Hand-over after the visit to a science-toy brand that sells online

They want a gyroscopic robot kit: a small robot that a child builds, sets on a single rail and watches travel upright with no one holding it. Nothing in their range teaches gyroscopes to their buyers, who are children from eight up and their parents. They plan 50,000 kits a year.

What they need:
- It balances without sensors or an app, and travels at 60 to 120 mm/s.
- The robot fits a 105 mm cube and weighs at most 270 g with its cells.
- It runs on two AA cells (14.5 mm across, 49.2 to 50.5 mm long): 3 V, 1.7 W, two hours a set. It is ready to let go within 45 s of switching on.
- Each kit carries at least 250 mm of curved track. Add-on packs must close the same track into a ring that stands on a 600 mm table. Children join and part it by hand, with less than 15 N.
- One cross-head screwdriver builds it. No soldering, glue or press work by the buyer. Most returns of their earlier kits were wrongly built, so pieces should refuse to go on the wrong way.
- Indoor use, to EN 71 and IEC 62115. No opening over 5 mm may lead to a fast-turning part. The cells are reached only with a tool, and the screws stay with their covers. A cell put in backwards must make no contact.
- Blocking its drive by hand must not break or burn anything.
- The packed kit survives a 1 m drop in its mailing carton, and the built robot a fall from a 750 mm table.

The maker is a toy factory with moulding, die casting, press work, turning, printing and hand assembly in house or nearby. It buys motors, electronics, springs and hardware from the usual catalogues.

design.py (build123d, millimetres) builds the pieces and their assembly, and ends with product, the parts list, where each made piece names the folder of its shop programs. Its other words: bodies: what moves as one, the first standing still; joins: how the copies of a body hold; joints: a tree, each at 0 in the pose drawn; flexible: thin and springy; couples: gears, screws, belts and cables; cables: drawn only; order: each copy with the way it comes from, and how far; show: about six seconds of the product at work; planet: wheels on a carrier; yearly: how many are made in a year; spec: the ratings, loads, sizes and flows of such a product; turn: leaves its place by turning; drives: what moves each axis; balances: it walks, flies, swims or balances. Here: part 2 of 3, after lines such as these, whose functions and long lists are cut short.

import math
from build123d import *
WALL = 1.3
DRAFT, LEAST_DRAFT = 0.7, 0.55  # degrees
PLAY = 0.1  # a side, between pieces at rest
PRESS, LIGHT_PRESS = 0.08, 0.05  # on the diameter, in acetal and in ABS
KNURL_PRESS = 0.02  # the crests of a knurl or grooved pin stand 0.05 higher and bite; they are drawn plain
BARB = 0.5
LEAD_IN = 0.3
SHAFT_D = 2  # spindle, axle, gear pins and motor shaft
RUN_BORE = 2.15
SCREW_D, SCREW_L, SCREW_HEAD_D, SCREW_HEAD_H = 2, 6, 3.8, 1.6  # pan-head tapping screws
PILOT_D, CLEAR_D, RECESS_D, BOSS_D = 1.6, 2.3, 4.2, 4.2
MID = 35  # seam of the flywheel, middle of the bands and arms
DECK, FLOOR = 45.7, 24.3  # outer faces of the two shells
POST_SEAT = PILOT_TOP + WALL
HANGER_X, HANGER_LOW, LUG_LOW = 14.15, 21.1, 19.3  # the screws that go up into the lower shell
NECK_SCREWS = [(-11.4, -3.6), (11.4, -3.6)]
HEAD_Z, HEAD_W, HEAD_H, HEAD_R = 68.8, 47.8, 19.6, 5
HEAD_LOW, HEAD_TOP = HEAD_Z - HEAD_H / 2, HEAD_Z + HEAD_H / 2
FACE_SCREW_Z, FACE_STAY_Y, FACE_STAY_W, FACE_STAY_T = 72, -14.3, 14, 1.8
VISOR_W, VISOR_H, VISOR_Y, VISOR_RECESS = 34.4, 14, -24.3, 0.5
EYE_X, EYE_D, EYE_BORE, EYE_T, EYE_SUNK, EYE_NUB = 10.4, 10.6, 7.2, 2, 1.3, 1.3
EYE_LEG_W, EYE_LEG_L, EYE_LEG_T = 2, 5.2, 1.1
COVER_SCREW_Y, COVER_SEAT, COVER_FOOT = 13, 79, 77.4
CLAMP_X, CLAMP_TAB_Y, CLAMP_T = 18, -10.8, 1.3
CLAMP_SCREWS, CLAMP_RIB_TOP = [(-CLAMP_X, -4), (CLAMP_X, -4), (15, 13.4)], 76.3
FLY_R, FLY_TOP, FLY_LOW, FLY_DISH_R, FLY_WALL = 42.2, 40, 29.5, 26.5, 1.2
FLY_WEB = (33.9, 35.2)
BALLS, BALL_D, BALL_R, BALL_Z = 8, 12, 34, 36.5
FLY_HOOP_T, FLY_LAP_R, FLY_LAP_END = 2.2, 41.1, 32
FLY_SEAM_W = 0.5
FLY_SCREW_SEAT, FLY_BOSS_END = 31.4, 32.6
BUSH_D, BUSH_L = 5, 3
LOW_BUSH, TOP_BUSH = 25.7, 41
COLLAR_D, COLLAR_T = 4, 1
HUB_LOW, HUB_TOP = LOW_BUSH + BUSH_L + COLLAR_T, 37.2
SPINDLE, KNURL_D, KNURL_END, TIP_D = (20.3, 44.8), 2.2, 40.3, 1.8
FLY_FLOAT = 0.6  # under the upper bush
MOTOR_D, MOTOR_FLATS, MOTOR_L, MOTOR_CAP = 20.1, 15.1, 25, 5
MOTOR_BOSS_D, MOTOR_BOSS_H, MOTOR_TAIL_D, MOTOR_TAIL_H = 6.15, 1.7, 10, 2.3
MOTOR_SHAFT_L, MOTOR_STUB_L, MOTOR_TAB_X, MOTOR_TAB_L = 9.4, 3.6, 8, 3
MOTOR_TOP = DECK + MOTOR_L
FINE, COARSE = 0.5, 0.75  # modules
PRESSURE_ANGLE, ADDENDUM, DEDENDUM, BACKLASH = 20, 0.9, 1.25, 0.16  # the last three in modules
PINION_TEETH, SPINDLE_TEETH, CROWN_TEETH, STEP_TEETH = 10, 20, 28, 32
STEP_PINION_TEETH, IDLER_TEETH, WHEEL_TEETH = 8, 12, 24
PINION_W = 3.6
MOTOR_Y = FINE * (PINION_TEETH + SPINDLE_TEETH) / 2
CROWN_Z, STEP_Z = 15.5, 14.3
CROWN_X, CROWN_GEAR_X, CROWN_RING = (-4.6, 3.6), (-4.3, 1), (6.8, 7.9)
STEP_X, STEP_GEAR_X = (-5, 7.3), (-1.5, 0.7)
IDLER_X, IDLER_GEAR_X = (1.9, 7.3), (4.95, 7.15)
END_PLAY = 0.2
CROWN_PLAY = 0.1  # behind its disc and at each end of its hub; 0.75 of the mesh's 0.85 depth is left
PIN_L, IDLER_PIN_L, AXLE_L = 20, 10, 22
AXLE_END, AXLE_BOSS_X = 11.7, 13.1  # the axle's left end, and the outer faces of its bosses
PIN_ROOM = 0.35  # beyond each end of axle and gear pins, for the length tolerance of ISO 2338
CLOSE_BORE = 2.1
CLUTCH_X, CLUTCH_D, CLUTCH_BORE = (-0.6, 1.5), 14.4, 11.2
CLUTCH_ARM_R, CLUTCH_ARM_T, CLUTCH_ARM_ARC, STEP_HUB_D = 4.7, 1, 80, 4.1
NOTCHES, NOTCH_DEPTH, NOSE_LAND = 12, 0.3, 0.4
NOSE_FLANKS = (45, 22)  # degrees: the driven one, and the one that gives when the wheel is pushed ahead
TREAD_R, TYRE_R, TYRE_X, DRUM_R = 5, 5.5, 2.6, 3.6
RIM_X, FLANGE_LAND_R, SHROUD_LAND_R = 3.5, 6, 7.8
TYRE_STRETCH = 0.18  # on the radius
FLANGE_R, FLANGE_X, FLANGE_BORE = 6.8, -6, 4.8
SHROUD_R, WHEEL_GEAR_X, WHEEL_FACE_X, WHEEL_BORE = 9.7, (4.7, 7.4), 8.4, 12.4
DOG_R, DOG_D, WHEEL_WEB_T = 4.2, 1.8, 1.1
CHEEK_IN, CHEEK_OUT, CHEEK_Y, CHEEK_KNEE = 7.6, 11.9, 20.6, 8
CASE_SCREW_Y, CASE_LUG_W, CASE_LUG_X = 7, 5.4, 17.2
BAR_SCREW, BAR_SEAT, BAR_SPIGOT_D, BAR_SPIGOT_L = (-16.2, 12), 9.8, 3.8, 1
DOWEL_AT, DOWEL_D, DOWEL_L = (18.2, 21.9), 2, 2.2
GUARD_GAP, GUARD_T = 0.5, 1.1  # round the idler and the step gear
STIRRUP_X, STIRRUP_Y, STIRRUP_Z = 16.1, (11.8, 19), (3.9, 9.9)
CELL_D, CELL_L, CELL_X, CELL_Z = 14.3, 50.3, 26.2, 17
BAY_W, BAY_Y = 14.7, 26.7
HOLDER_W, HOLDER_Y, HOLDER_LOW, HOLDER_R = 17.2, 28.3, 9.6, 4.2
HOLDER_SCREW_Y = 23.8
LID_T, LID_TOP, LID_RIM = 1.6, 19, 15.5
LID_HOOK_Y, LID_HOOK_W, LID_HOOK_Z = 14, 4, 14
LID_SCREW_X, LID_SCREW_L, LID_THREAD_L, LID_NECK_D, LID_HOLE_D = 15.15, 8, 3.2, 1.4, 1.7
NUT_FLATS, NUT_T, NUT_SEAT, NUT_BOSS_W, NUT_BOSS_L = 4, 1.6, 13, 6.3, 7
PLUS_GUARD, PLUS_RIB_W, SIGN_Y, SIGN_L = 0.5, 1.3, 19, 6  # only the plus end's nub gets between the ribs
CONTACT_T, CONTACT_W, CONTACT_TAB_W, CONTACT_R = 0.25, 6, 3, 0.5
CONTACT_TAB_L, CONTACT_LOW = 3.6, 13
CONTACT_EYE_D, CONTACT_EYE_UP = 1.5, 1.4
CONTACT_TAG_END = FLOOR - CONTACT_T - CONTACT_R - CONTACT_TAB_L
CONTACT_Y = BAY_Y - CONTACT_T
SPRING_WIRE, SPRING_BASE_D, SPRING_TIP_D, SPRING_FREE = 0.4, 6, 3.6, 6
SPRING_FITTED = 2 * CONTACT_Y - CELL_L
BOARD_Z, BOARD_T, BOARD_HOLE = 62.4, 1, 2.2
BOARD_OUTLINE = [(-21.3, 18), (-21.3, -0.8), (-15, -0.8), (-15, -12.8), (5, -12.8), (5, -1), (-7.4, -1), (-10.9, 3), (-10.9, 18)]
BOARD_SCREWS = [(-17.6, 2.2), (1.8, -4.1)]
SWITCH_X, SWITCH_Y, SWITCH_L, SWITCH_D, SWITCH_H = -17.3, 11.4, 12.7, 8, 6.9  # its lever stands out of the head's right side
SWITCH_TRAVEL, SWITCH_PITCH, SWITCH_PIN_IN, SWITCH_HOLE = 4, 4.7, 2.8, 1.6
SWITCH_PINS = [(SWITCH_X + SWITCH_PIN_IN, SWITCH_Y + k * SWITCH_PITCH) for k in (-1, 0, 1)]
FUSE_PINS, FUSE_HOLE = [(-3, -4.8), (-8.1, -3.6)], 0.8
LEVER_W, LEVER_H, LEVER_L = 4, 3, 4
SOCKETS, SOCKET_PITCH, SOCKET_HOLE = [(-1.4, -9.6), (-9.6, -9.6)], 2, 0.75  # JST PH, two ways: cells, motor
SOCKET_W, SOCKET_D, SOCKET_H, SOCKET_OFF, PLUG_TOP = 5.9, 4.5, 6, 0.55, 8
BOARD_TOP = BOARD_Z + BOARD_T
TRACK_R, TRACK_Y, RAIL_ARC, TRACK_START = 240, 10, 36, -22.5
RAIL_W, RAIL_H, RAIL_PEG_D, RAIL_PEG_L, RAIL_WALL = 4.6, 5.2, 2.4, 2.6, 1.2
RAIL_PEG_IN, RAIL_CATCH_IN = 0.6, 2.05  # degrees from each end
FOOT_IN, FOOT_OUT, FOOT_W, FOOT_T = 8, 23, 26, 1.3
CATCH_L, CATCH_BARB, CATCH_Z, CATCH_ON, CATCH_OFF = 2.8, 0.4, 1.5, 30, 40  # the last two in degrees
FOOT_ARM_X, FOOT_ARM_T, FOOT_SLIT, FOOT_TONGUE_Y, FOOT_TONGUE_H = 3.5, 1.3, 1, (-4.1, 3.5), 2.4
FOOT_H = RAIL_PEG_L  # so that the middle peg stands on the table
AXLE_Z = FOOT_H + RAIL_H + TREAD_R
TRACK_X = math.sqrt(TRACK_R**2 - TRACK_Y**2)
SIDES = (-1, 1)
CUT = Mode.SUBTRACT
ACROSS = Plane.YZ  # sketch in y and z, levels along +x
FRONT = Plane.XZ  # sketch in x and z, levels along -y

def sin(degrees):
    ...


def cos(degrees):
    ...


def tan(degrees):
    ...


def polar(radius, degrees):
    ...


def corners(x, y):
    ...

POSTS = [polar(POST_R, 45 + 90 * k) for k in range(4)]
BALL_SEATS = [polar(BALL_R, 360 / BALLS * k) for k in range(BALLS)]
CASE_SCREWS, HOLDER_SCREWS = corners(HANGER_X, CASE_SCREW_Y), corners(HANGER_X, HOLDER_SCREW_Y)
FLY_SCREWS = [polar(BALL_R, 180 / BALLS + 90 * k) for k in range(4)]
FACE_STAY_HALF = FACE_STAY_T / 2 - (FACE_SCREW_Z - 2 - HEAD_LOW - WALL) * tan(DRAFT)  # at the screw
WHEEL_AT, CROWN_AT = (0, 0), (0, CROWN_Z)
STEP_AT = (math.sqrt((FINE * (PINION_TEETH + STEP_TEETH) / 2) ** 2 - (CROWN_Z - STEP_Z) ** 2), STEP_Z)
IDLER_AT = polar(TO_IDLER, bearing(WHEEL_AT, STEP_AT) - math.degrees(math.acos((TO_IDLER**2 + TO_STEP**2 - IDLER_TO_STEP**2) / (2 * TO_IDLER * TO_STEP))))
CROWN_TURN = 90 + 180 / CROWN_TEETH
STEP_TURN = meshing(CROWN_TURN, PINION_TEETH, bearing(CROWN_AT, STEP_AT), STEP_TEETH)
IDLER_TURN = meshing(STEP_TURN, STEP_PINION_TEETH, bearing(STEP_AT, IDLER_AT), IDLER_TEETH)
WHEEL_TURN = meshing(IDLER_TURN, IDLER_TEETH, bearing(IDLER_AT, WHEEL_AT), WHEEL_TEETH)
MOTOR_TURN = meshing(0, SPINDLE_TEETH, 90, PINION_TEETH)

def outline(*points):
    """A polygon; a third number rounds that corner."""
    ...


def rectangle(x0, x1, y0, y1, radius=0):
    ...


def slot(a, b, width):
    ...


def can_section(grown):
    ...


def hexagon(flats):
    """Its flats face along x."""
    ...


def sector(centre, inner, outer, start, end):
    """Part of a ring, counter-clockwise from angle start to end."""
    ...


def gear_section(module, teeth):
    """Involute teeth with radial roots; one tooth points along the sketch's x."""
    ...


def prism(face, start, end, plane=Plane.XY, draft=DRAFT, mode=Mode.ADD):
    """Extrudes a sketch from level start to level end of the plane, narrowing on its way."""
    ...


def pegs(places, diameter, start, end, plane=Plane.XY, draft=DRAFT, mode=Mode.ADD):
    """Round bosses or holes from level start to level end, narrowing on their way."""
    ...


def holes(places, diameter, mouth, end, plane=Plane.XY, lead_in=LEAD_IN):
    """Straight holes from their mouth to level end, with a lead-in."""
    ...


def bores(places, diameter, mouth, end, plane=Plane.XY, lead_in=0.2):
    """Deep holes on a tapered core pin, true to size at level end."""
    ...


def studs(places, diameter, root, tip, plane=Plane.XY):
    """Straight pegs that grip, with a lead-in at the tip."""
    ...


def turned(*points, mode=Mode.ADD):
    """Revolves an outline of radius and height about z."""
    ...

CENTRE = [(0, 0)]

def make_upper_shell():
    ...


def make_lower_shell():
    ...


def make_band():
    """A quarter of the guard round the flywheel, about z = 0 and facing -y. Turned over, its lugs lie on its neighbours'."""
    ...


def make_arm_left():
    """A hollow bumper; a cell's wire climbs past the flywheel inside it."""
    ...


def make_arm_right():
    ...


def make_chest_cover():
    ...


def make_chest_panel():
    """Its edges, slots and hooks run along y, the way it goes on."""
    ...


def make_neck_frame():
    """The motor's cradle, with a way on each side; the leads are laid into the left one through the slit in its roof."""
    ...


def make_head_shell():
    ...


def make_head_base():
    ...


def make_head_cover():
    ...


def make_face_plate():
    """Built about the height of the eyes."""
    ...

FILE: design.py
def make_eye_ring():
    # Snap legs
    with BuildPart() as legs:
        r, catch = EYE_BORE / 2, -EYE_LEG_L
        inner, outer = r + catch * tan(LEAST_DRAFT), r + EYE_LEG_T + 1.3 * catch * tan(LEAST_DRAFT)
        turned((r, 0), (r + EYE_LEG_T, 0), (outer, catch - 1.4), (r + 0.1, catch - 1.4), (inner - BARB, catch - 0.4), (inner - BARB, catch), (inner, catch))
        prism(rectangle(-EYE_LEG_W / 2, EYE_LEG_W / 2, -EYE_D, EYE_D), 0, catch - 2, draft=LEAST_DRAFT, mode=Mode.INTERSECT)
    with BuildPart() as ring:
        turned((EYE_BORE / 2, 0), (EYE_D / 2, 0), (EYE_D / 2, EYE_T, 0.8), (EYE_BORE / 2, EYE_T, 0.5))
        prism(rectangle(EYE_BORE / 2 - EYE_NUB, EYE_BORE / 2 + 0.8, -EYE_NUB / 2, EYE_NUB / 2, 0.3), 0, EYE_T - 0.15, draft=0)
        add(legs.part)
    return ring.part


def make_motor_clamp():
    """Holds the motor down, takes the head cover's screw, and props the head shell with a slotted lug at each front end."""
    top, wide, narrow = MOTOR_TOP + CLAMP_T, CLAMP_X + 2.4, CLAMP_X - 2.4
    side_plan = [(wide, MOTOR_Y + 8.7, 3), (wide, CLAMP_TAB_Y - 1.6, 0.8), (narrow, CLAMP_TAB_Y - 1.6, 0.8), (narrow, MOTOR_Y - 4.6, 2)]
    screw = [(0, COVER_SCREW_Y)]
    with BuildPart() as guides:
        for x in (-CLAMP_X, CLAMP_X):
            prism(rectangle(x - 2.2, x + 2.2, CLAMP_TAB_Y - 0.8, CLAMP_TAB_Y + 0.8), top, HEAD_TOP - WALL - PLAY)
        fillet(guides.edges().group_by(Axis.Z)[-1].filter_by(Axis.Y), 2)
    with BuildPart() as clamp:
        prism(outline(*side_plan, *[(-x, y, r) for x, y, r in side_plan[::-1]]), MOTOR_TOP, top, draft=0)
        add(guides.part)
        # Cap over the motor's tail, with a hole for the shaft's end, and a rib from screw to screw
        pegs([(0, MOTOR_Y)], MOTOR_TAIL_D + 2.6, MOTOR_TOP, MOTOR_TOP + MOTOR_TAIL_H + 1.5)
        (right, front), _, (left, rear) = CLAMP_SCREWS
        rib = [(right, front + 3), (right, 5), (-10, rear), (left - 3, rear)]
        for a, b in zip(rib, rib[1:]):
            prism(slot(a, b, 1.5), top, CLAMP_RIB_TOP)
        pegs(screw, BOSS_D + 0.2, top, COVER_FOOT)
        holes([(0, MOTOR_Y)], MOTOR_TAIL_D + 2 * PLAY, MOTOR_TOP, MOTOR_TOP + MOTOR_TAIL_H + 3 * PLAY)
        holes([(0, MOTOR_Y)], SHAFT_D + 1, MOTOR_TOP, CLAMP_RIB_TOP, lead_in=0)
        bores(screw, PILOT_D, COVER_FOOT, MOTOR_TOP, lead_in=0.1)
        holes(CLAMP_SCREWS, CLEAR_D, top, MOTOR_TOP, lead_in=0)
        for side in SIDES:
            # The tags' slots are open to the front, so the clamp goes on over the wired motor
            x = side * MOTOR_TAB_X
            prism(rectangle(x - 1.2, x + 1.2, 0, MOTOR_Y + 2, 0.6), MOTOR_TOP, top, draft=0, mode=CUT)
            x = side * CLAMP_X
            prism(outline((x - 0.85, MOTOR_TOP), (x - 0.8, top + 3.6, 0.7), (x + 0.8, top + 3.6, 0.7), (x + 0.85, MOTOR_TOP)), -CLAMP_TAB_Y - 1, -CLAMP_TAB_Y + 2, FRONT, 0, CUT)
    return clamp.part


# Flywheel


def make_flywheel_top():
    under, inner = FLY_TOP - FLY_WALL, FLY_R - FLY_HOOP_T
    low, high = FLY_WEB
    pocket = BALL_D + PLAY
    # Ribs under the spokes carry the gyroscopic moment to the hub
    with BuildPart() as ribs:
        for k in range(BALLS):
            prism(rectangle(2.4, FLY_DISH_R, -0.6, 0.6), low + PLAY, HUB_LOW, Plane.XY.rotated((0, 0, 360 / BALLS * (k + 0.5))))
        turned((0, HUB_LOW + 0.3), (3.5, HUB_LOW + 0.3), (FLY_DISH_R - 1.2, low - 1), (FLY_DISH_R - 1.2, high), (0, high), mode=Mode.INTERSECT)
    with BuildPart() as top:
        pegs(BALL_SEATS, pocket + 2.2, under + 0.2, MID)
        pegs(CENTRE, 2 * inner + 1, MID, FLY_TOP, draft=0, mode=Mode.INTERSECT)
        turned((0, low), (FLY_DISH_R - 1, low), (FLY_DISH_R + 0.6, under, 0.6), (inner - 0.1, under, 0.4), (inner, FLY_LAP_END),
               (FLY_LAP_R - 0.25, FLY_LAP_END), (FLY_LAP_R - 0.03, FLY_LAP_END + 0.4), (FLY_LAP_R, MID, 0.4), (FLY_R, MID), (FLY_R - 0.1, FLY_TOP, 1.2),
               (FLY_DISH_R - 0.3, FLY_TOP, 1.8), (FLY_DISH_R - 2, high, 1.5), (0, high))
        pegs(CENTRE, 5.6, low, HUB_LOW)
        pegs(CENTRE, 5.6, high, HUB_TOP)
        add(ribs.part)
        holes(CENTRE, KNURL_D - KNURL_PRESS, HUB_LOW, HUB_TOP)
        # Windows between the spokes
        window = outline((9.5, -1.9, 1.2), (22, -6.4, 3), (22, 6.4, 3), (9.5, 1.9, 1.2))
        for k in range(BALLS):
            prism(window, low, high, Plane.XY.rotated((0, 0, 360 / BALLS * k)), 0, CUT)
        # Pockets; each ball stands out through the top
        with Locations(*[(x, y, BALL_Z) for x, y in BALL_SEATS]):
            Sphere(pocket / 2, arc_size1=0, align=(Align.CENTER, Align.CENTER, Align.MIN), mode=CUT)
        pegs(BALL_SEATS, pocket, FLY_LAP_END, BALL_Z, draft=0, mode=CUT)
        pegs(FLY_SCREWS, BOSS_D + 0.1, under, FLY_BOSS_END)
        bores(FLY_SCREWS, PILOT_D, FLY_BOSS_END, under - 0.3)
    return top.part


def make_flywheel_bottom():
    floor, inner = FLY_LOW + FLY_WALL, FLY_LAP_R + PLAY
    with BuildPart() as bottom:
        turned((FLY_DISH_R - 0.3, MID), (FLY_DISH_R - 0.2, FLY_LOW, 0.8), (FLY_R - 0.06, FLY_LOW, 1.2), (FLY_R, MID), (inner + LEAD_IN, MID), (inner, MID - LEAD_IN),
               (inner - 0.04, floor, 0.4), (FLY_DISH_R + 0.95, floor, 0.4), (FLY_DISH_R + 0.85, MID))
        with Locations(*[(x, y, BALL_Z) for x, y in BALL_SEATS]):
            Sphere((BALL_D + PLAY) / 2, mode=CUT)
        # Fine upright seams on the rim
        for k in range(4):
            groove = outline((FLY_R + 0.2, -FLY_SEAM_W), (FLY_R - 0.2, 0), (FLY_R + 0.2, FLY_SEAM_W))
            prism(groove, FLY_LOW, MID, Plane.XY.rotated((0, 0, 90 * k - 180 / BALLS)), 0, CUT)
        # Sockets for the top's bosses, and sunk screw seats
        pegs(FLY_SCREWS, BOSS_D + 2.5, floor, MID - 0.8)
        pegs(FLY_SCREWS, BOSS_D + 0.2, MID, FLY_BOSS_END, mode=CUT)
        pegs(FLY_SCREWS, RECESS_D, FLY_LOW, FLY_SCREW_SEAT, mode=CUT)
        holes(FLY_SCREWS, CLEAR_D, FLY_SCREW_SEAT, FLY_BOSS_END, lead_in=0)
    return bottom.part


def make_spindle():
    """Knurled at its tip and above its collar; the tip passes through the lower bush."""
    r, tip, (low, high) = SHAFT_D / 2, TIP_D / 2, SPINDLE
    collar = HUB_LOW - COLLAR_T
    with BuildPart() as spindle:
        turned((0, low), (tip - 0.2, low), (tip, low + LEAD_IN), (tip, low + PINION_W), (r, low + PINION_W), (r, collar), (COLLAR_D / 2, collar, 0.25), (COLLAR_D / 2, HUB_LOW, 0.25),
               (KNURL_D / 2, HUB_LOW), (KNURL_D / 2, KNURL_END), (r, KNURL_END), (r, high - LEAD_IN), (r - 0.2, high), (0, high))
    return spindle.part


# Gears


def pinion(shaft):
    with BuildPart() as gear:
        extrude(gear_section(FINE, PINION_TEETH), PINION_W)
        holes(CENTRE, shaft - KNURL_PRESS, PINION_W, 0, lead_in=0.1)
    return gear.part


def make_motor_pinion():
    return pinion(SHAFT_D)


def make_spindle_pinion():
    return pinion(TIP_D)


def make_spindle_gear():
    with BuildPart() as gear:
        extrude(gear_section(FINE, SPINDLE_TEETH), 3)
        pegs(CENTRE, COLLAR_D, 3, TOP_BUSH - HUB_TOP - FLY_FLOAT, draft=0)
        turned((2.2, 0), (3.3, 0), (3.25, 1.6), (2.25, 1.6), mode=CUT)
        holes(CENTRE, KNURL_D - KNURL_PRESS, 0, PINION_W, lead_in=0.2)
    return gear.part


def make_crown_gear():
    pitch_x = -FINE * PINION_TEETH / 2
    root_x, tip_x = pitch_x - DEDENDUM * FINE, pitch_x + 0.8 * FINE
    start, end = CROWN_X

    def tooth(radius):
        """A face tooth's section."""
        flank = math.degrees(math.acos(FINE * CROWN_TEETH / 2 * cos(PRESSURE_ANGLE) / radius))
        half = FINE * (math.pi / 2 - 1.5 * BACKLASH) / 2 - (radius - FINE * CROWN_TEETH / 2) * 0.05
        widths = [(x, min(max(half - (x - pitch_x) * tan(flank), 0.06), 0.68)) for x in (root_x - 0.1, tip_x)]
        return Plane.XZ.offset(-radius) * outline(*[(x, -w) for x, w in widths], *[(x, w) for x, w in widths[::-1]])

    with BuildPart() as one:
        loft([tooth(radius) for radius in CROWN_RING], ruled=True)
    with BuildPart() as crown:
        pegs(CENTRE, 2 * CROWN_RING[1] + 0.15, root_x, CROWN_GEAR_X[0], ACROSS, 0)
        add([one.part.rotate(Axis.X, 360 * k / CROWN_TEETH) for k in range(CROWN_TEETH)])
        prism(gear_section(FINE, PINION_TEETH), root_x, CROWN_GEAR_X[1], ACROSS, 0)
        pegs(CENTRE, 3.7, start, end, ACROSS, 0)
        holes(CENTRE, CLOSE_BORE, start, end, ACROSS, 0.15)
    return crown.part


def clutch_nose(grown):
    """A nose on the sketch's x; the gear turns counter-clockwise and pushes on its steep flank."""
    root, tip, half = CLUTCH_ARM_R + CLUTCH_ARM_T / 4, CLUTCH_BORE / 2 + NOTCH_DEPTH + grown, NOSE_LAND / 2 + grown
    knee = CLUTCH_BORE / 2 - 0.3
    behind, ahead = (half + (tip - knee) / tan(flank) for flank in NOSE_FLANKS)
    return outline((root, -behind), (knee, -behind), (tip, -half), (tip, half), (knee, ahead), (root - 0.8, ahead - 0.5))


def make_step_gear():
    start, (floor, rim) = STEP_X[0], CLUTCH_X
    with BuildPart() as gear:
        prism(gear_section(FINE, STEP_TEETH), *STEP_GEAR_X, ACROSS, 0)
        pegs(CENTRE, CLUTCH_D, STEP_GEAR_X[1], rim, ACROSS, 0)
        pegs(CENTRE, STEP_HUB_D, floor, start, ACROSS)
        holes(CENTRE, CLUTCH_BORE, rim, floor, ACROSS, 0.2)
        for k in range(NOTCHES):
            prism(Rot(0, 0, 360 / NOTCHES * k) * clutch_nose(0.01), rim, floor, ACROSS, 0, CUT)
        holes(CENTRE, CLOSE_BORE, start, floor, ACROSS, 0.15)
    return gear.part


def make_step_pinion():
    end, (floor, rim) = STEP_X[1], CLUTCH_X
    low, high = floor + PLAY, rim - PLAY
    inner, outer = (CLUTCH_ARM_R + side * CLUTCH_ARM_T / 2 for side in SIDES)
    with BuildPart() as pinion:
        prism(gear_section(COARSE, STEP_PINION_TEETH), high, end - PLAY, ACROSS, 0)
        pegs(CENTRE, STEP_HUB_D, floor, end, ACROSS, 0)
        # Each arm runs ahead from a spoke
        for turn in (0, 180):
            root = turn - CLUTCH_ARM_ARC
            prism(sector((0, 0), STEP_HUB_D / 2 - 0.5, outer, root - 25, root), low, high, ACROSS, 0)
            prism(sector((0, 0), inner, outer, root, turn + 30), low, high, ACROSS, 0)
            prism(Rot(0, 0, turn) * clutch_nose(0), low, high, ACROSS, 0)
        bores(CENTRE, CLOSE_BORE, floor, end, ACROSS, 0.1)
    return pinion.part


def make_idler():
    start, end = IDLER_X
    with BuildPart() as gear:
        prism(gear_section(COARSE, IDLER_TEETH), *IDLER_GEAR_X, ACROSS, 0)
        pegs(CENTRE, 4.6, end, start, ACROSS)
        holes(CENTRE, RUN_BORE, end, start, ACROSS, 0.15)
    return gear.part


# Wheel and gear case


DOGS = [polar(DOG_R, 120 * k) for k in range(3)]


def make_wheel_hub():
    back = WHEEL_GEAR_X[0]
    with BuildPart() as hub:
        revolve(outline((TYRE_X, 0), (TYRE_X, SHROUD_LAND_R), (RIM_X, SHROUD_R), (back, SHROUD_R), (back, 0)), Axis.X)
        pegs(CENTRE, 2 * DRUM_R + 0.1, TYRE_X, -TYRE_X, ACROSS, LEAST_DRAFT)
        studs(CENTRE, FLANGE_BORE + PRESS, -TYRE_X, FLANGE_X, ACROSS)
        # Three dogs take the gear's torque
        studs(DOGS, DOG_D, back, back + WHEEL_WEB_T + LEAD_IN, ACROSS)
        holes(CENTRE, RUN_BORE, back, FLANGE_X, ACROSS)
    return hub.part


def make_wheel_gear():
    """It has a hub of its own, so it goes on the axle before the idler, and the rest of the wheel after it."""
    start, end = WHEEL_GEAR_X
    web = start + WHEEL_WEB_T
    with BuildPart() as gear:
        prism(gear_section(COARSE, WHEEL_TEETH), start, end, ACROSS, 0)
        pegs(CENTRE, 2 * SHROUD_R, end, WHEEL_FACE_X, ACROSS, 0)
        holes(CENTRE, WHEEL_BORE, WHEEL_FACE_X, web, ACROSS, 0)
        pegs(CENTRE, BOSS_D, web, WHEEL_FACE_X, ACROSS)
        holes(CENTRE, RUN_BORE, WHEEL_FACE_X, start, ACROSS, 0.2)
        holes(DOGS, DOG_D + PLAY, start, web, ACROSS, 0.2)
    return gear.part


def make_wheel_flange():
    with BuildPart() as flange:
        section = outline((FLANGE_X, FLANGE_BORE / 2), (FLANGE_X, FLANGE_R, 0.4), (-RIM_X, FLANGE_R, 0.3), (-TYRE_X, FLANGE_LAND_R), (-TYRE_X, FLANGE_BORE / 2 + 0.2), (-TYRE_X - 0.2, FLANGE_BORE / 2))
        revolve(section, Axis.X)
        revolve(rectangle(FLANGE_X, FLANGE_X + 2, FLANGE_BORE / 2 + 1.3, FLANGE_R - 1.3), Axis.X, mode=CUT)
    return flange.part


def make_tyre():
    """A hollow tread with two grooves, stretched on the hub's drum."""
    with BuildPart() as tyre:
        with BuildSketch():
            with BuildLine():
                ThreePointArc((-TYRE_X, TYRE_R), (0, TREAD_R), (TYRE_X, TYRE_R))
                Polyline((TYRE_X, TYRE_R), (TYRE_X, DRUM_R - TYRE_STRETCH + 0.05), (-TYRE_X, DRUM_R - TYRE_STRETCH - 0.02), (-TYRE_X, TYRE_R))
            make_face()
            with Locations(*[(side * 1.1, TREAD_R + 0.2) for side in SIDES]):
                Circle(0.4, mode=CUT)
        revolve(axis=Axis.X)
    return tyre.part


def cheek(side):
    """What both halves of the gear case share: a rimmed plate, two stirrups and two screw lugs."""
    out, plate, rim = (side * x for x in (CHEEK_OUT, CHEEK_OUT - WALL, CHEEK_IN))

    def side_view(inset):
        y, knee, tip = CHEEK_Y - inset, CHEEK_KNEE + inset * 0.55, inset * 1.2 - 3.6
        return outline((-y, FLOOR - inset), (-y, knee, 3 - inset), (0, tip, 4 - inset), (y, knee, 3 - inset), (y, FLOOR - inset))

    with BuildPart() as half:
        prism(side_view(0), out, rim, ACROSS, LEAST_DRAFT)
        prism(side_view(1.2), rim, plate, ACROSS, mode=CUT)
        pegs([WHEEL_AT], 2 * SHROUD_R + 1.2, rim, side * (WHEEL_FACE_X + 0.6), ACROSS, mode=CUT)
        for j in SIDES:
            near, far, low, high = j * STIRRUP_Y[0], j * STIRRUP_Y[1], *STIRRUP_Z
            prism(rectangle(near, far, low, high, 0.8), out, side * STIRRUP_X, ACROSS)
            prism(rectangle(near + j * 1.1, far - j * 1.1, low + 1.1, high - 1.1, 0.3), side * STIRRUP_X, out, ACROSS, mode=CUT)
            prism(rectangle(j * CASE_SCREW_Y - CASE_LUG_W / 2, j * CASE_SCREW_Y + CASE_LUG_W / 2, LUG_LOW, HANGER_LOW), out, side * CASE_LUG_X, ACROSS, LEAST_DRAFT)
        holes([(side * HANGER_X, j * CASE_SCREW_Y) for j in SIDES], CLEAR_D, HANGER_LOW, LUG_LOW, lead_in=0)
        pegs([WHEEL_AT], BOSS_D + 0.4, out, side * AXLE_BOSS_X, ACROSS)
    return half.part


def make_cheek_left():
    """The gear case is built up on it, each piece straight down its pin."""
    plate, idler_r = CHEEK_OUT - WALL, COARSE * (IDLER_TEETH / 2 + ADDENDUM) + GUARD_GAP
    # Guard round the idler, up to the wheel's shrouds
    with BuildPart() as guard:
        prism(sector(IDLER_AT, idler_r, idler_r + GUARD_T + 0.2, -150, 20), CHEEK_OUT, RIM_X, ACROSS, LEAST_DRAFT)
        prism(sector(IDLER_AT, 1, idler_r + 0.5, -150, 20), CHEEK_OUT, plate, ACROSS, LEAST_DRAFT)
        pegs([WHEEL_AT], 2 * (SHROUD_R + GUARD_GAP), 0, WHEEL_FACE_X + 0.6, ACROSS, mode=CUT)
    with BuildPart() as half:
        add(cheek(1))
        add(guard.part)
        # Bosses for axle, gear pins, dowel and cross bar
        for at, tip in ((CROWN_AT, CROWN_X[1] + CROWN_PLAY), (STEP_AT, STEP_X[1] + END_PLAY)):
            pegs([at], BOSS_D, plate, tip, ACROSS)
            bores([at], SHAFT_D + 0.03, tip, PIN_L / 2 + PIN_ROOM, ACROSS)
        pegs([IDLER_AT], BOSS_D + 0.4, plate, IDLER_X[1] + END_PLAY, ACROSS)
        pegs([IDLER_AT], BOSS_D, CHEEK_OUT, IDLER_X[0] + IDLER_PIN_L + 1.1, ACROSS)
        holes([IDLER_AT], SHAFT_D - KNURL_PRESS, IDLER_X[1] + END_PLAY, IDLER_X[0] + IDLER_PIN_L, ACROSS, 0.2)
        pegs([WHEEL_AT], BOSS_D + 0.4, plate, WHEEL_FACE_X + END_PLAY, ACROSS)
        holes([WHEEL_AT], CLOSE_BORE, WHEEL_FACE_X + END_PLAY, AXLE_END + PIN_ROOM, ACROSS, 0.2)
        pegs([DOWEL_AT], BOSS_D, plate, CHEEK_IN, ACROSS)
        holes([DOWEL_AT], DOWEL_D + PLAY, CHEEK_IN, CHEEK_IN + DOWEL_L + 0.5, ACROSS)
        pegs([BAR_SCREW], RECESS_D + 2.4, plate, CHEEK_IN, ACROSS, 0)
        pegs([BAR_SCREW], RECESS_D - 0.1, CHEEK_OUT, BAR_SEAT, ACROSS, 0, CUT)
        holes([BAR_SCREW], CLEAR_D, BAR_SEAT, CHEEK_IN, ACROSS, 0)
        holes([BAR_SCREW], BAR_SPIGOT_D + PLAY, CHEEK_IN, CHEEK_IN + BAR_SPIGOT_L, ACROSS)
    return half.part


def make_cheek_right():
    plate, step_r = WALL - CHEEK_OUT, FINE * (STEP_TEETH / 2 + ADDENDUM) + GUARD_GAP
    y, z = BAR_SCREW
    with BuildPart() as half:
        add(cheek(-1))
        # Bosses for axle and gear pins
        for at, tip in ((CROWN_AT, CROWN_X[0] - CROWN_PLAY), (STEP_AT, STEP_X[0] - END_PLAY)):
            pegs([at], BOSS_D, plate, tip, ACROSS)
            bores([at], SHAFT_D + 0.03, tip, -PIN_L / 2 - PIN_ROOM, ACROSS, LEAD_IN)
        pegs([WHEEL_AT], FLANGE_BORE + 0.9, plate, FLANGE_X - END_PLAY, ACROSS)
        holes([WHEEL_AT], RUN_BORE, FLANGE_X - END_PLAY, AXLE_END - AXLE_L - PIN_ROOM, ACROSS, 0.6)
        # A rib backs the crown gear right behind its mesh
        prism(rectangle(-0.7, 0.7, CROWN_Z + CROWN_RING[0] - 1, FLOOR - 0.5), plate, CROWN_GEAR_X[0] - CROWN_PLAY, ACROSS, LEAST_DRAFT)
        # Cross bar at the front
        prism(outline((y - 3.6, z - 2.8, 0.6), (y - 3.6, z - 1, 0.6), (y - 1.3, z + 2.4, 0.8), (y + 2.4, z + 2.4, 0.8), (y + 2.4, z - 2.8, 0.8)), plate, CHEEK_IN, ACROSS, LEAST_DRAFT)
        studs([BAR_SCREW], BAR_SPIGOT_D, CHEEK_IN, CHEEK_IN + BAR_SPIGOT_L, ACROSS)
        pegs([BAR_SCREW], 2.6, -CHEEK_OUT, 1.6, ACROSS, LEAST_DRAFT, CUT)
        holes([BAR_SCREW], PILOT_D, CHEEK_IN + BAR_SPIGOT_L, BAR_SEAT - 7, ACROSS, 0.1)
        # Guards behind and under the gears, and the dowel
        prism(rectangle(CHEEK_Y - 1.3, CHEEK_Y - 0.02, CHEEK_KNEE + 2, FLOOR - 0.5), -CHEEK_IN - 0.5, CHEEK_IN - PLAY, ACROSS, LEAST_DRAFT)
        prism(sector(STEP_AT, step_r - PLAY, step_r + GUARD_T, -122, -15), plate, CLUTCH_X[1], ACROSS, LEAST_DRAFT)
        pegs([DOWEL_AT], DOWEL_D + 1.2, plate, CHEEK_IN, ACROSS, LEAST_DRAFT)
        studs([DOWEL_AT], DOWEL_D, CHEEK_IN, CHEEK_IN + DOWEL_L, ACROSS)
    return half.part


# Cells; these pieces are built about the cell's axis in plan


def plus_recess():
    """The room of the plus contact, between its two ribs and above its ramp."""
    half, foot = CONTACT_W / 2 + PLAY, CONTACT_LOW - PLAY
    lean = (FLOOR - foot) * tan(LEAST_DRAFT)
    with BuildPart() as recess:
        prism(rectangle(-half - lean, half + lean, -BAY_Y - lean, 2 - BAY_Y), FLOOR, foot, draft=LEAST_DRAFT)
    return recess.part


def hook_flute(y):
    """The shallow flute in the holder's side above one of its hooks."""
    x, lean = HOLDER_W / 2 - 0.12, (FLOOR - LID_HOOK_Z) * tan(LEAST_DRAFT)
    with BuildPart() as flute:
        prism(rectangle(x - lean, x + 2, y - LID_HOOK_W / 2 - lean, y + LID_HOOK_W / 2 + lean), FLOOR, LID_HOOK_Z, draft=LEAST_DRAFT)
    return flute.part


def hook_window(y):
    """The opening in the cover that takes one of the hooks."""
    with BuildPart() as window:
        prism(rectangle(BAY_W / 2 - PLAY, HOLDER_W / 2 + 2, y - LID_HOOK_W / 2 - 0.3, y + LID_HOOK_W / 2 + 0.3), HOLDER_LOW - LID_T, LID_HOOK_Z + 0.03)
    return window.part

def make_cell_holder():
    x, nut = HOLDER_W / 2, LID_SCREW_X - CELL_X
    cups = [(HANGER_X - CELL_X, side * HOLDER_SCREW_Y) for side in SIDES]
    spread = (FLOOR - HOLDER_LOW) * tan(LEAST_DRAFT)
    mouth, wall, rib = -BAY_Y - spread, -BAY_Y - 0.5, CONTACT_W / 2 + PLAY
    with BuildPart() as ribs:
        for side in SIDES:
            prism(rectangle(side * (rib - spread), side * (rib + PLUS_RIB_W), wall, PLUS_GUARD + PLAY - CONTACT_Y), FLOOR, HOLDER_LOW, draft=LEAST_DRAFT)
        slope = outline((wall, HOLDER_LOW), (mouth, HOLDER_LOW), (2 * (PLUS_GUARD - CONTACT_Y) - mouth, 2 * CONTACT_LOW - HOLDER_LOW), (0, FLOOR), (wall, FLOOR))
        prism(slope, -x, x, ACROSS, 0, Mode.INTERSECT)
    with BuildPart() as holder:
        prism(rectangle(-x, x, -HOLDER_Y, HOLDER_Y, 0.6), FLOOR, HOLDER_LOW, draft=LEAST_DRAFT)
        prism(outline((-x - 0.2, FLOOR), (-x - 0.2, HOLDER_LOW, HOLDER_R + 0.6), (x + 0.2, HOLDER_LOW, HOLDER_R + 0.6), (x + 0.2, FLOOR)), -HOLDER_Y, HOLDER_Y, FRONT, 0, Mode.INTERSECT)
        prism(rectangle(-BAY_W / 2 - spread, BAY_W / 2 + spread, -BAY_Y - spread, BAY_Y + spread), HOLDER_LOW, FLOOR, draft=LEAST_DRAFT, mode=CUT)
        # The sides end short, so that fingers reach the cell
        prism(rectangle(-x - 1, x + 1, -BAY_Y - 0.05, BAY_Y + 0.05), HOLDER_LOW, CELL_Z - 2, draft=LEAST_DRAFT, mode=CUT)
        # Cups that take the shell's bosses
        pegs(cups, BOSS_D + 2.7, FLOOR, LUG_LOW)
        for u, v in cups:
            prism(rectangle(u, 0.6 - x, v - 2.4, v + 2.4), FLOOR, LUG_LOW)
        pegs(cups, BOSS_D + 2.5 * PLAY, FLOOR, HANGER_LOW, mode=CUT)
        holes(cups, CLEAR_D, HANGER_LOW, LUG_LOW, lead_in=0)
        # Pocket for the cover's nut, and two hooks for its far side
        prism(rectangle(nut - NUT_BOSS_W / 2, nut + NUT_BOSS_W / 2, -NUT_BOSS_L / 2, NUT_BOSS_L / 2, 1.5), FLOOR, HOLDER_LOW, draft=LEAST_DRAFT)
        prism(Pos(nut, 0) * hexagon(NUT_FLATS + 0.05 + 2 * (FLOOR - NUT_SEAT) * tan(LEAST_DRAFT)), FLOOR, NUT_SEAT, draft=LEAST_DRAFT, mode=CUT)
        holes([(nut, 0)], CLEAR_D, HOLDER_LOW, NUT_SEAT)
        for y in (-LID_HOOK_Y, LID_HOOK_Y):
            inner, low, tip = BAY_W / 2 + spread, LID_HOOK_Z - 1.1, x + 1.1
            hook = outline((inner - 0.05, CELL_Z - 1.9), (inner, low), (tip - 0.5, low), (tip, low + 0.5), (tip, LID_HOOK_Z), (x - 0.11, LID_HOOK_Z), (x - 0.11, CELL_Z - 1.9))
            prism(hook, -y - LID_HOOK_W / 2, -y + LID_HOOK_W / 2, FRONT, 0)
            add(hook_flute(y), mode=CUT)
        # At the plus end a ramp lifts the cell's nub over the contact's edge, and two ribs keep a reversed cell off it
        ramp = outline((wall, HOLDER_LOW), (mouth, HOLDER_LOW), (PLAY - CONTACT_Y, CONTACT_LOW - PLAY), (wall, CONTACT_LOW - PLAY))
        prism(ramp, -rib - 0.5, rib + 0.5, ACROSS, 0)
        add(ribs.part)
        add(plus_recess(), mode=CUT)
        # Saddles for the contacts
        for side in SIDES:
            inner, outer, seat = side * (BAY_Y - 0.01), side * (HOLDER_Y + 0.01), FLOOR - CONTACT_T
            saddle = outline((inner, FLOOR + 1), (inner, seat - CONTACT_R - 0.05), (inner + side * 0.55, seat), (outer - side * 0.55, seat), (outer, seat - CONTACT_R - 0.05), (outer, FLOOR + 1))
            prism(saddle, -CONTACT_W / 2 - PLAY, CONTACT_W / 2 + PLAY, ACROSS, 0, CUT)
    return holder.part


def make_cell_cover():
    """It hangs on the holder's two hooks, swings shut, and is screwed by its ear."""
    x, low = HOLDER_W / 2, HOLDER_LOW - LID_T
    inner_top, outer_top = LID_TOP, LID_RIM
    ear = LID_SCREW_X - CELL_X
    with BuildPart() as cover:
        section = outline((-x - 1.22, inner_top), (-x - 1.34, low, 0.6), (x + 1.15, low, HOLDER_R + 1.6), (x + 1.25, outer_top), (x + 0.1, outer_top), (x + 0.02, HOLDER_LOW, HOLDER_R + 0.5),
                          (-x - 0.02, HOLDER_LOW, HOLDER_R + 0.5), (-x - 0.15, inner_top))
        prism(section, -HOLDER_Y - 1, HOLDER_Y + 1, FRONT, 0)
        prism(rectangle(-x - 2, x + 2, -HOLDER_Y - 0.1, HOLDER_Y + 0.1), inner_top, low, mode=Mode.INTERSECT)
        # Fingernail notches at the ends
        for side in SIDES:
            prism(outline((-5, side * (HOLDER_Y + 0.5)), (-3.8, side * (HOLDER_Y - 0.9)), (3.8, side * (HOLDER_Y - 0.9)), (5, side * (HOLDER_Y + 0.5))), low, HOLDER_LOW + 1, draft=0, mode=CUT)
        # Windows for the hooks, a notch for the nut's pocket, and the ear, whose hole is smaller than the screw's thread
        add([hook_window(y) for y in (-LID_HOOK_Y, LID_HOOK_Y)], mode=CUT)
        prism(rectangle(ear, ear + NUT_BOSS_W / 2 + 0.3, -NUT_BOSS_L / 2 - 0.4, NUT_BOSS_L / 2 + 0.4), inner_top, HOLDER_LOW, mode=CUT)
        prism(outline((ear - 2.8, -3, 2), (0.4 - x, -5), (0.4 - x, 5), (ear - 2.8, 3, 2)), low, HOLDER_LOW, draft=0)
        holes([(ear, 0)], LID_HOLE_D, low, HOLDER_LOW, lead_in=0.15)
    return cover.part


def make_contact():
    """A plate that hooks over the holder's end wall at +y; its outer leg is the wire's tag."""
    t, bend = CONTACT_T, CONTACT_R + CONTACT_T / 2
    top, outside, inside = FLOOR - t / 2, HOLDER_Y + t / 2, BAY_Y - t / 2
    with BuildPart() as contact:
        with BuildSketch(ACROSS):
            with BuildLine():
                FilletPolyline((outside, CONTACT_TAG_END), (outside, top), (inside, top), (inside, CONTACT_LOW), radius=bend)
            trace(line_width=t)
        extrude(amount=CONTACT_W / 2, both=True)
        for side in SIDES:
            prism(rectangle(side * CONTACT_TAB_W / 2, side * CONTACT_W, (BAY_Y + HOLDER_Y) / 2, HOLDER_Y + 1), CONTACT_TAG_END - 1, FLOOR + 1, draft=0, mode=CUT)
        holes([(0, CONTACT_TAG_END + CONTACT_EYE_UP)], CONTACT_EYE_D, -HOLDER_Y + 0.5, -HOLDER_Y - 1, FRONT, 0)
    return contact.part


def board_outline():
    return outline(*[(x, y, 1) for x, y in BOARD_OUTLINE])


def make_switch_board():
    with BuildPart() as board:
        extrude(board_outline(), BOARD_T)
        holes(BOARD_SCREWS, BOARD_HOLE, 0, BOARD_T, lead_in=0)
        holes(SWITCH_PINS, SWITCH_HOLE, 0, BOARD_T, lead_in=0)
        holes(FUSE_PINS, FUSE_HOLE, 0, BOARD_T, lead_in=0)
        holes([(x + side * SOCKET_PITCH / 2, y) for x, y in SOCKETS for side in SIDES], SOCKET_HOLE, 0, BOARD_T, lead_in=0)
    return board.part


# Track; the rail is built about its curve's centre, from +x onward


CATCH_CREST = CATCH_Z - CATCH_BARB / tan(CATCH_OFF)  # above the table


def catch_frame(degrees):
    """On the rail's centre line, with x outward and y along the rail."""
    return Rot(0, 0, degrees) * Pos(TRACK_R, 0, 0)


def make_rail():
    r, x = TRACK_R, RAIL_W / 2
    places = [polar(r, a) for a in (RAIL_PEG_IN, RAIL_ARC / 2, RAIL_ARC - RAIL_PEG_IN)]
    with BuildPart() as channel:
        revolve(Plane.XZ.rotated((0, 0, 0.4)) * outline((r - x + RAIL_WALL, 0), (r - x + WALL, RAIL_H - WALL, 0.9), (r + x - WALL, RAIL_H - WALL, 0.9), (r + x - RAIL_WALL, 0)), Axis.Z, RAIL_ARC - 0.8)
        pegs(places, RAIL_PEG_D + 0.9, RAIL_H, 0, mode=CUT)
    # A catch: both walls run on below the sole, each with a ridge
    with BuildPart() as catch:
        toe = CATCH_CREST - PLAY - CATCH_BARB / tan(CATCH_ON)
        section = [(x - RAIL_WALL + 0.01, FOOT_H), (x - RAIL_WALL + 0.05, toe), (x + 0.01, toe), (x + CATCH_BARB, CATCH_CREST - PLAY), (x + CATCH_BARB, CATCH_CREST), (x + 0.01, CATCH_Z), (x + 0.01, FOOT_H)]
        for side in SIDES:
            prism(outline(*[(side * u, z - FOOT_H) for u, z in section]), -CATCH_L / 2, CATCH_L / 2, FRONT, 0)
    with BuildPart() as rail:
        with BuildSketch(Plane.XZ.rotated((0, 0, 0.02))):
            with BuildLine():
                ThreePointArc((r - x + 0.2, RAIL_H - x + 0.2), (r, RAIL_H), (r + x - 0.2, RAIL_H - x + 0.2))
                Polyline((r + x - 0.2, RAIL_H - x + 0.2), (r + x - 0.15, 1.2), (r + x, 1), (r + x, 0), (r - x, 0), (r - x, 1), (r - x + 0.15, 1.2), (r - x + 0.2, RAIL_H - x + 0.2))
            make_face()
        revolve(axis=Axis.Z, revolution_arc=RAIL_ARC - 0.04)
        add(channel.part, mode=CUT)
        studs(places, RAIL_PEG_D, 0, -RAIL_PEG_L)
        add([catch_frame(a) * catch.part for a in (RAIL_CATCH_IN, RAIL_ARC - RAIL_CATCH_IN)])
    return rail.part


def foot_frame(side):
    """Under the catch of the rail on that side of a foot."""
    return Pos(-TRACK_R, 0, 0) * catch_frame(side * RAIL_CATCH_IN)


def make_rail_foot():
    """Joins two rails, and reaches further on the side to which they bow."""
    sockets = [(TRACK_R * (cos(RAIL_PEG_IN) - 1), side * TRACK_R * sin(RAIL_PEG_IN)) for side in SIDES]
    x, tongue, outer = RAIL_W / 2, RAIL_W / 2 - RAIL_WALL - 0.03, FOOT_ARM_X + FOOT_ARM_T
    middle, end = TRACK_R * sin(RAIL_CATCH_IN), CATCH_L / 2 + PLAY
    barb = outline((FOOT_ARM_X + PLAY, CATCH_CREST - PLAY), (x + CATCH_BARB + 0.1, CATCH_CREST - PLAY), (x + 0.05, CATCH_Z - 0.04), (x + 0.05, CATCH_Z + 0.2),
                   (x + 0.05 + (FOOT_H - CATCH_Z - 0.2) * tan(CATCH_ON), FOOT_H), (FOOT_ARM_X + PLAY, FOOT_H))
    with BuildPart() as foot:
        prism(rectangle(-FOOT_IN, FOOT_OUT, -FOOT_W / 2, FOOT_W / 2, 5), 0, FOOT_T, draft=3)
        fillet(foot.edges().group_by(Axis.Z)[-1], 0.5)
        for i, j in corners(1, 1):
            plane = Plane(foot_frame(j))
            prism(rectangle(i * tongue, i * (outer + FOOT_SLIT), j * (0.8 - middle), j * (end + FOOT_SLIT)), 0, FOOT_T, plane, 0, CUT)
            prism(rectangle(i * FOOT_ARM_X, i * outer, j * (0.2 - middle), j * end), 0, FOOT_H, plane, 0)
            prism(barb if i > 0 else barb.mirror(Plane.YZ), -end, end, Plane(foot_frame(j) * FRONT.location), 0)
        prism(rectangle(-outer - 0.3, outer + 0.3, -0.8, 0.8), 0, FOOT_H, draft=0)
        pegs(sockets, RAIL_W + 0.2, 0, FOOT_H)
        # The tongues rise into the rails' hollows
        for side in SIDES:
            prism(rectangle(-tongue, tongue, side * FOOT_TONGUE_Y[0], side * FOOT_TONGUE_Y[1]), 0, FOOT_H + FOOT_TONGUE_H, Plane(foot_frame(side)))
        chamfer(foot.edges().group_by(Axis.Z)[-1], 0.5)
        holes(sockets, RAIL_PEG_D + PLAY, FOOT_H, 0)
    return foot.part


# Bought parts


def cross_recess():
    for plane in (FRONT, ACROSS):
        prism(outline((-1.1, SCREW_HEAD_H), (-0.3, 0.5), (0.3, 0.5), (1.1, SCREW_HEAD_H)), -0.25, 0.25, plane, 0, CUT)


def make_screw():
    r = SCREW_D / 2
    with BuildPart() as screw:
        turned((0, -SCREW_L), (0.2, -SCREW_L), (r, 1.6 - SCREW_L), (r, 0), (SCREW_HEAD_D / 2, 0), (SCREW_HEAD_D / 2, SCREW_HEAD_H, 0.7), (0, SCREW_HEAD_H))
        cross_recess()
    return screw.part


def make_captive_screw():
    """Its neck slides in the cover's ear, and its thread keeps it there."""
    r, neck, tip = SCREW_D / 2, LID_NECK_D / 2, -LID_SCREW_L
    with BuildPart() as screw:
        turned((0, tip), (r - 0.25, tip), (r, tip + 0.25), (r, tip + LID_THREAD_L), (neck, tip + LID_THREAD_L + 0.2), (neck, 0), (SCREW_HEAD_D / 2, 0), (SCREW_HEAD_D / 2, SCREW_HEAD_H, 0.7), (0, SCREW_HEAD_H))
        cross_recess()
    return screw.part


def make_nut():
    with BuildPart() as nut:
        prism(Rot(0, 0, 30) * hexagon(NUT_FLATS), 0, NUT_T, draft=0)
        holes(CENTRE, SCREW_D, 0, NUT_T, lead_in=0)
    return nut.part


def make_pin(length):
    with BuildPart() as pin:
        pegs(CENTRE, SHAFT_D, 0, length, draft=0)
        chamfer(pin.edges().filter_by(GeomType.CIRCLE), 0.2)
    return pin.part


def make_ball():
    with BuildPart() as ball:
        Sphere(BALL_D / 2)
    return ball.part


def make_bush():
    with BuildPart() as bush:
        pegs(CENTRE, BUSH_D, 0, BUSH_L, draft=0)
        chamfer(bush.edges().filter_by(GeomType.CIRCLE), 0.2)
        for mouth in (0, BUSH_L):
            holes(CENTRE, SHAFT_D + 0.04, mouth, BUSH_L / 2)
    return bush.part


def make_cell():
    r = CELL_D / 2
    with BuildPart() as cell:
        turned((0, 0), (r, 0, 0.5), (r, CELL_L - 1.2, 0.5), (2.55, CELL_L - 1.2), (2.55, CELL_L), (0, CELL_L))
    return cell.part


def make_cell_spring():
    base, tip = SPRING_BASE_D / 2, SPRING_TIP_D / 2
    with BuildPart() as spring:
        turned((base - SPRING_WIRE, 0), (base, 0), (tip, SPRING_FITTED), (tip - SPRING_WIRE, SPRING_FITTED))
    return spring.part


def make_motor():
    with BuildPart() as motor:
        prism(can_section(0), 0, MOTOR_CAP - MOTOR_L, draft=0)
        fillet(motor.faces().sort_by(Axis.Z)[-1].edges(), 0.9)
        prism(can_section(-0.5), MOTOR_CAP - MOTOR_L, -MOTOR_L, draft=0)
        pegs(CENTRE, MOTOR_BOSS_D, 0, MOTOR_BOSS_H, draft=0)
        pegs(CENTRE, MOTOR_TAIL_D, -MOTOR_L, -MOTOR_L - MOTOR_TAIL_H, draft=0)
        pegs(CENTRE, SHAFT_D, -MOTOR_L, -MOTOR_L - MOTOR_STUB_L, draft=0)
        holes(CENTRE, SHAFT_D + 0.04, MOTOR_BOSS_H, -2.6, lead_in=0)
        for x in (-MOTOR_TAB_X, MOTOR_TAB_X):
            prism(rectangle(x - 0.2, x + 0.2, -1, 1), -MOTOR_L, -MOTOR_L - MOTOR_TAB_L, draft=0)
    return motor.part


def make_motor_shaft():
    with BuildPart() as shaft:
        pegs(CENTRE, SHAFT_D, -2.5, MOTOR_SHAFT_L, draft=0)
        chamfer(shaft.edges().group_by(Axis.Z)[-1], 0.2)
    return shaft.part


def make_switch():
    """A right-angle slide switch; its lever points to +y."""
    with BuildPart() as switch:
        prism(rectangle(-SWITCH_L / 2, SWITCH_L / 2, -SWITCH_D / 2, SWITCH_D / 2), 0, SWITCH_H, draft=0)
        reach, y = (LEVER_W + SWITCH_TRAVEL) / 2, -SWITCH_PIN_IN
        prism(rectangle(-reach, reach, SWITCH_D / 2 - 1, SWITCH_D / 2), (SWITCH_H - LEVER_H) / 2 - PLAY, (SWITCH_H + LEVER_H) / 2 + PLAY, draft=0, mode=CUT)
        for k in (-1, 0, 1):
            prism(rectangle(k * SWITCH_PITCH - 0.6, k * SWITCH_PITCH + 0.6, y - 0.3, y + 0.3), 0, -BOARD_T - 1, draft=0)
    return switch.part


def make_switch_lever():
    reach = (LEVER_W + SWITCH_TRAVEL) / 2
    with BuildPart() as lever:
        prism(rectangle(-reach, LEVER_W - reach, SWITCH_D / 2 - 0.95, SWITCH_D / 2 + LEVER_L), (SWITCH_H - LEVER_H) / 2, (SWITCH_H + LEVER_H) / 2, draft=0)
    return lever.part


def make_socket():
    """Its pins are clipped after soldering."""
    with BuildPart() as socket:
        prism(rectangle(-SOCKET_W / 2, SOCKET_W / 2, -SOCKET_D / 2, SOCKET_D / 2), 0, SOCKET_H, draft=0)
        prism(rectangle(0.5 - SOCKET_W / 2, SOCKET_W / 2 - 0.5, 0.5 - SOCKET_D / 2, SOCKET_D / 2 - 0.5), 1.5, SOCKET_H, draft=0, mode=CUT)
        prism(rectangle(-0.6, 0.6, 0, SOCKET_D), 1.5, SOCKET_H, draft=0, mode=CUT)
        pegs([(side * SOCKET_PITCH / 2, -SOCKET_OFF) for side in SIDES], 0.6, 0, -BOARD_T - 1, draft=0)
    return socket.part


def make_plug():
    with BuildPart() as plug:
        half = (SOCKET_W + LIGHT_PRESS) / 2 - 0.5
        prism(rectangle(-half, half, 0.5 - SOCKET_D / 2, SOCKET_D / 2 - 0.5), 1.5, PLUG_TOP, draft=0)
        prism(rectangle(-0.5, 0.5, 0, SOCKET_D / 2), 2, PLUG_TOP, draft=0)
        prism(rectangle(-SOCKET_W / 2, SOCKET_W / 2, -SOCKET_D / 2, SOCKET_D / 2), PLUG_TOP - 1, PLUG_TOP, draft=0)
    return plug.part


def on_robot(x=0, y=0, z=0, turn=(0, 0, 0)):
    return Location((x, y, z + AXLE_Z), turn)


def on_track(degrees, z):
    """The track's centre, turned so that +x points at the rail that many degrees behind the curve's apex."""
    return Location((TRACK_X, TRACK_Y, z), (0, 0, 180 - degrees))


if __name__ == "__main__":
    band, arm_left, arm_right, chest, panel = make_band(), make_arm_left(), make_arm_right(), make_chest_cover(), make_chest_panel()
    eye, ball, bush, pin = make_eye_ring(), make_ball(), make_bush(), make_pin(PIN_L)
    holder, cell_cover, contact, spring, cell = make_cell_holder(), make_cell_cover(), make_contact(), make_cell_spring(), make_cell()
    screw, captive_screw, nut = make_screw(), make_captive_screw(), make_nut()
    socket, plug, rail, foot = make_socket(), make_plug(), make_rail(), make_rail_foot()

    BODY = on_robot()
    BOTH_ENDS = [BODY, on_robot(turn=(0, 0, 180))]
    BAYS = [end * Pos(CELL_X, 0, 0) for end in BOTH_ENDS]
    WHEEL, MOTOR = on_robot(turn=(WHEEL_TURN, 0, 0)), on_robot(0, MOTOR_Y, DECK, (180, 0, 0))
    STEP, SWITCH = on_robot(0, *STEP_AT, (STEP_TURN, 0, 0)), on_robot(SWITCH_X, SWITCH_Y, BOARD_TOP, (0, 0, 90))
    UP, ALONG_X = (180, 0, 0), (0, 90, 0)

    assembly = Compound(children=[
        *[on_track(TRACK_START + RAIL_ARC * k, FOOT_H) * rail for k in (1, 2)],  # Rail
        *[on_track(TRACK_START + RAIL_ARC * k, 0) * Pos(TRACK_R, 0, 0) * foot for k in range(3)],  # Rail foot
        BODY * make_lower_shell(),  # Lower shell-1
        BODY * make_upper_shell(),  # Upper shell-1
        *[end * Pos(0, 0, MID) * band for end in BOTH_ENDS],  # Dark band
        *[end * Pos(0, 0, MID) * Rot(0, 0, 90) * Rot(0, 180, 0) * band for end in BOTH_ENDS],  # Teal band
        *[end * arm_left for end in BOTH_ENDS],  # Arm left
        *[end * arm_right for end in BOTH_ENDS],  # Arm right
        *[end * chest for end in BOTH_ENDS],  # Chest cover
        *[end * panel for end in BOTH_ENDS],  # Chest panel
        BODY * make_neck_frame(),  # Neck frame-1
        BODY * make_head_base(),  # Head base-1
        BODY * make_head_shell(),  # Head shell-1
        BODY * make_head_cover(),  # Head cover-1
        on_robot(z=HEAD_Z) * make_face_plate(),  # Face plate-1
        *[on_robot(side * EYE_X, VISOR_Y + VISOR_RECESS + EYE_SUNK, HEAD_Z, (90, 0, 0)) * eye for side in SIDES],  # Eye ring
        BODY * make_motor_clamp(),  # Motor clamp-1
        MOTOR * make_motor(),  # Motor-1
        MOTOR * make_motor_shaft(),  # Motor shaft-1
        on_robot(0, MOTOR_Y, HUB_TOP - 0.2, (0, 0, MOTOR_TURN)) * make_motor_pinion(),  # Motor pinion-1
        on_robot(z=SPINDLE[0]) * make_spindle_pinion(),  # Spindle pinion-1
        BODY * make_spindle(),  # Spindle-1
        on_robot(z=HUB_TOP) * make_spindle_gear(),  # Spindle gear-1
        *[on_robot(z=z) * bush for z in (LOW_BUSH, TOP_BUSH)],  # Bush
        BODY * make_flywheel_top(),  # Flywheel top-1
        BODY * make_flywheel_bottom(),  # Flywheel bottom-1
        *[on_robot(x, y, BALL_Z) * ball for x, y in BALL_SEATS],  # Ball
        BODY * make_cheek_left(),  # Cheek left-1
        BODY * make_cheek_right(),  # Cheek right-1
        on_robot(0, *CROWN_AT, (CROWN_TURN, 0, 0)) * make_crown_gear(),  # Crown gear-1
        STEP * make_step_gear(),  # Step gear-1
        STEP * make_step_pinion(),  # Step pinion-1
        on_robot(0, *IDLER_AT, (IDLER_TURN, 0, 0)) * make_idler(),  # Idler-1
        *[on_robot(-PIN_L / 2, *at, ALONG_X) * pin for at in (CROWN_AT, STEP_AT)],  # Gear pin
        on_robot(IDLER_X[0], *IDLER_AT, ALONG_X) * make_pin(IDLER_PIN_L),  # Idler pin-1
        on_robot(AXLE_END - AXLE_L, 0, 0, ALONG_X) * make_pin(AXLE_L),  # Axle-1
        WHEEL * make_wheel_hub(),  # Wheel hub-1
        WHEEL * make_wheel_gear(),  # Wheel gear-1
        WHEEL * make_wheel_flange(),  # Wheel flange-1
        WHEEL * make_tyre(),  # Tyre-1
        *[bay * holder for bay in BAYS],  # Cell holder
        *[bay * cell_cover for bay in BAYS],  # Cell cover
        *[bay * Rot(0, 0, turn) * contact for bay in BAYS for turn in (0, 180)],  # Contact
        *[bay * Location((0, CONTACT_Y, CELL_Z), (90, 0, 0)) * spring for bay in BAYS],  # Cell spring
        *[bay * Location((0, CONTACT_Y - SPRING_FITTED, CELL_Z), (90, 0, 0)) * cell for bay in BAYS],  # Cell
        on_robot(z=BOARD_Z) * make_switch_board(),  # Switch board-1
        SWITCH * make_switch(),  # Switch-1
        SWITCH * make_switch_lever(),  # Switch lever-1
        *[on_robot(x, y + SOCKET_OFF, BOARD_TOP) * socket for x, y in SOCKETS],  # Socket
        *[on_robot(x, y + SOCKET_OFF, BOARD_TOP) * plug for x, y in SOCKETS],  # Plug
        *[on_robot(x, y, POST_SEAT) * screw for x, y in POSTS],  # Post screw
        *[on_robot(x, y, FLY_SCREW_SEAT, UP) * screw for x, y in FLY_SCREWS],  # Flywheel screw
        *[on_robot(x, y, LUG_LOW, UP) * screw for x, y in CASE_SCREWS],  # Case screw
        on_robot(BAR_SEAT, *BAR_SCREW, ALONG_X) * screw,  # Bar screw-1
        *[on_robot(x, y, LUG_LOW, UP) * screw for x, y in HOLDER_SCREWS],  # Holder screw
        *[end * Location((LID_SCREW_X, 0, HOLDER_LOW - LID_T), UP) * captive_screw for end in BOTH_ENDS],  # Cover screw
        *[end * Location((LID_SCREW_X, 0, NUT_SEAT), (0, 0, 30)) * nut for end in BOTH_ENDS],  # Cover nut
        *[on_robot(x, y, DECK - WALL, UP) * screw for x, y in NECK_SCREWS],  # Neck screw
        *[on_robot(x, y, HEAD_LOW + WALL) * screw for x, y in NECK_SCREWS],  # Head screw
        *[on_robot(x, y, MOTOR_TOP + CLAMP_T) * screw for x, y in CLAMP_SCREWS],  # Clamp screw
        on_robot(0, FACE_STAY_Y + FACE_STAY_HALF, FACE_SCREW_Z, (-90, 0, 0)) * screw,  # Face screw-1
        on_robot(0, COVER_SCREW_Y, COVER_SEAT) * screw,  # Top screw-1
        *[on_robot(x, y, BOARD_TOP) * screw for x, y in BOARD_SCREWS],  # Board screw
    ])


WHITE, TEAL, ORANGE, DARK, BLACK = "#f3f3ef plastic", "#2fb39c plastic", "#f47b20 plastic", "#3a3842 plastic", "#1e1e20 plastic"
MOTOR_UNIT = "small brushed DC motor 130 (FA-130RA-18100), 3 V, 12000 rpm, knurled shaft"
SWITCH_UNIT = "slide switch SPDT, 12.7 x 6.9, 4 mm travel, lever 4, right angle, 3 A"
SCREWS = ["Post", "Flywheel", "Case", "Bar", "Holder", "Neck", "Head", "Board", "Clamp", "Face", "Top"]
ABOVE, BELOW, LEFT, RIGHT, AHEAD, BEHIND = [0, 0, 1], [0, 0, -1], [1, 0, 0], [-1, 0, 0], [0, -1, 0], [0, 1, 0]

MOTOR_RPM, MOTOR_RATED, MOTOR_STALL = 9600, 0.0007, 0.0035  # under load; N m
TO_FLYWHEEL = SPINDLE_TEETH / PINION_TEETH
TO_WHEEL = CROWN_TEETH / PINION_TEETH * STEP_TEETH / PINION_TEETH * WHEEL_TEETH / STEP_PINION_TEETH
MESH_EFFICIENCY = 0.9
LAID = [2 * RAIL_PEG_IN - TRACK_START - 2 * RAIL_ARC, -TRACK_START - 2 * RAIL_PEG_IN]  # degrees; the ends are open for the next rails


def made(folder, finish, material="ABS", **more):
    return {"folder": folder, "material": material, "finish": finish, **more}


def copies(name, count):
    return [f"{name}-{k + 1}" for k in range(count)]
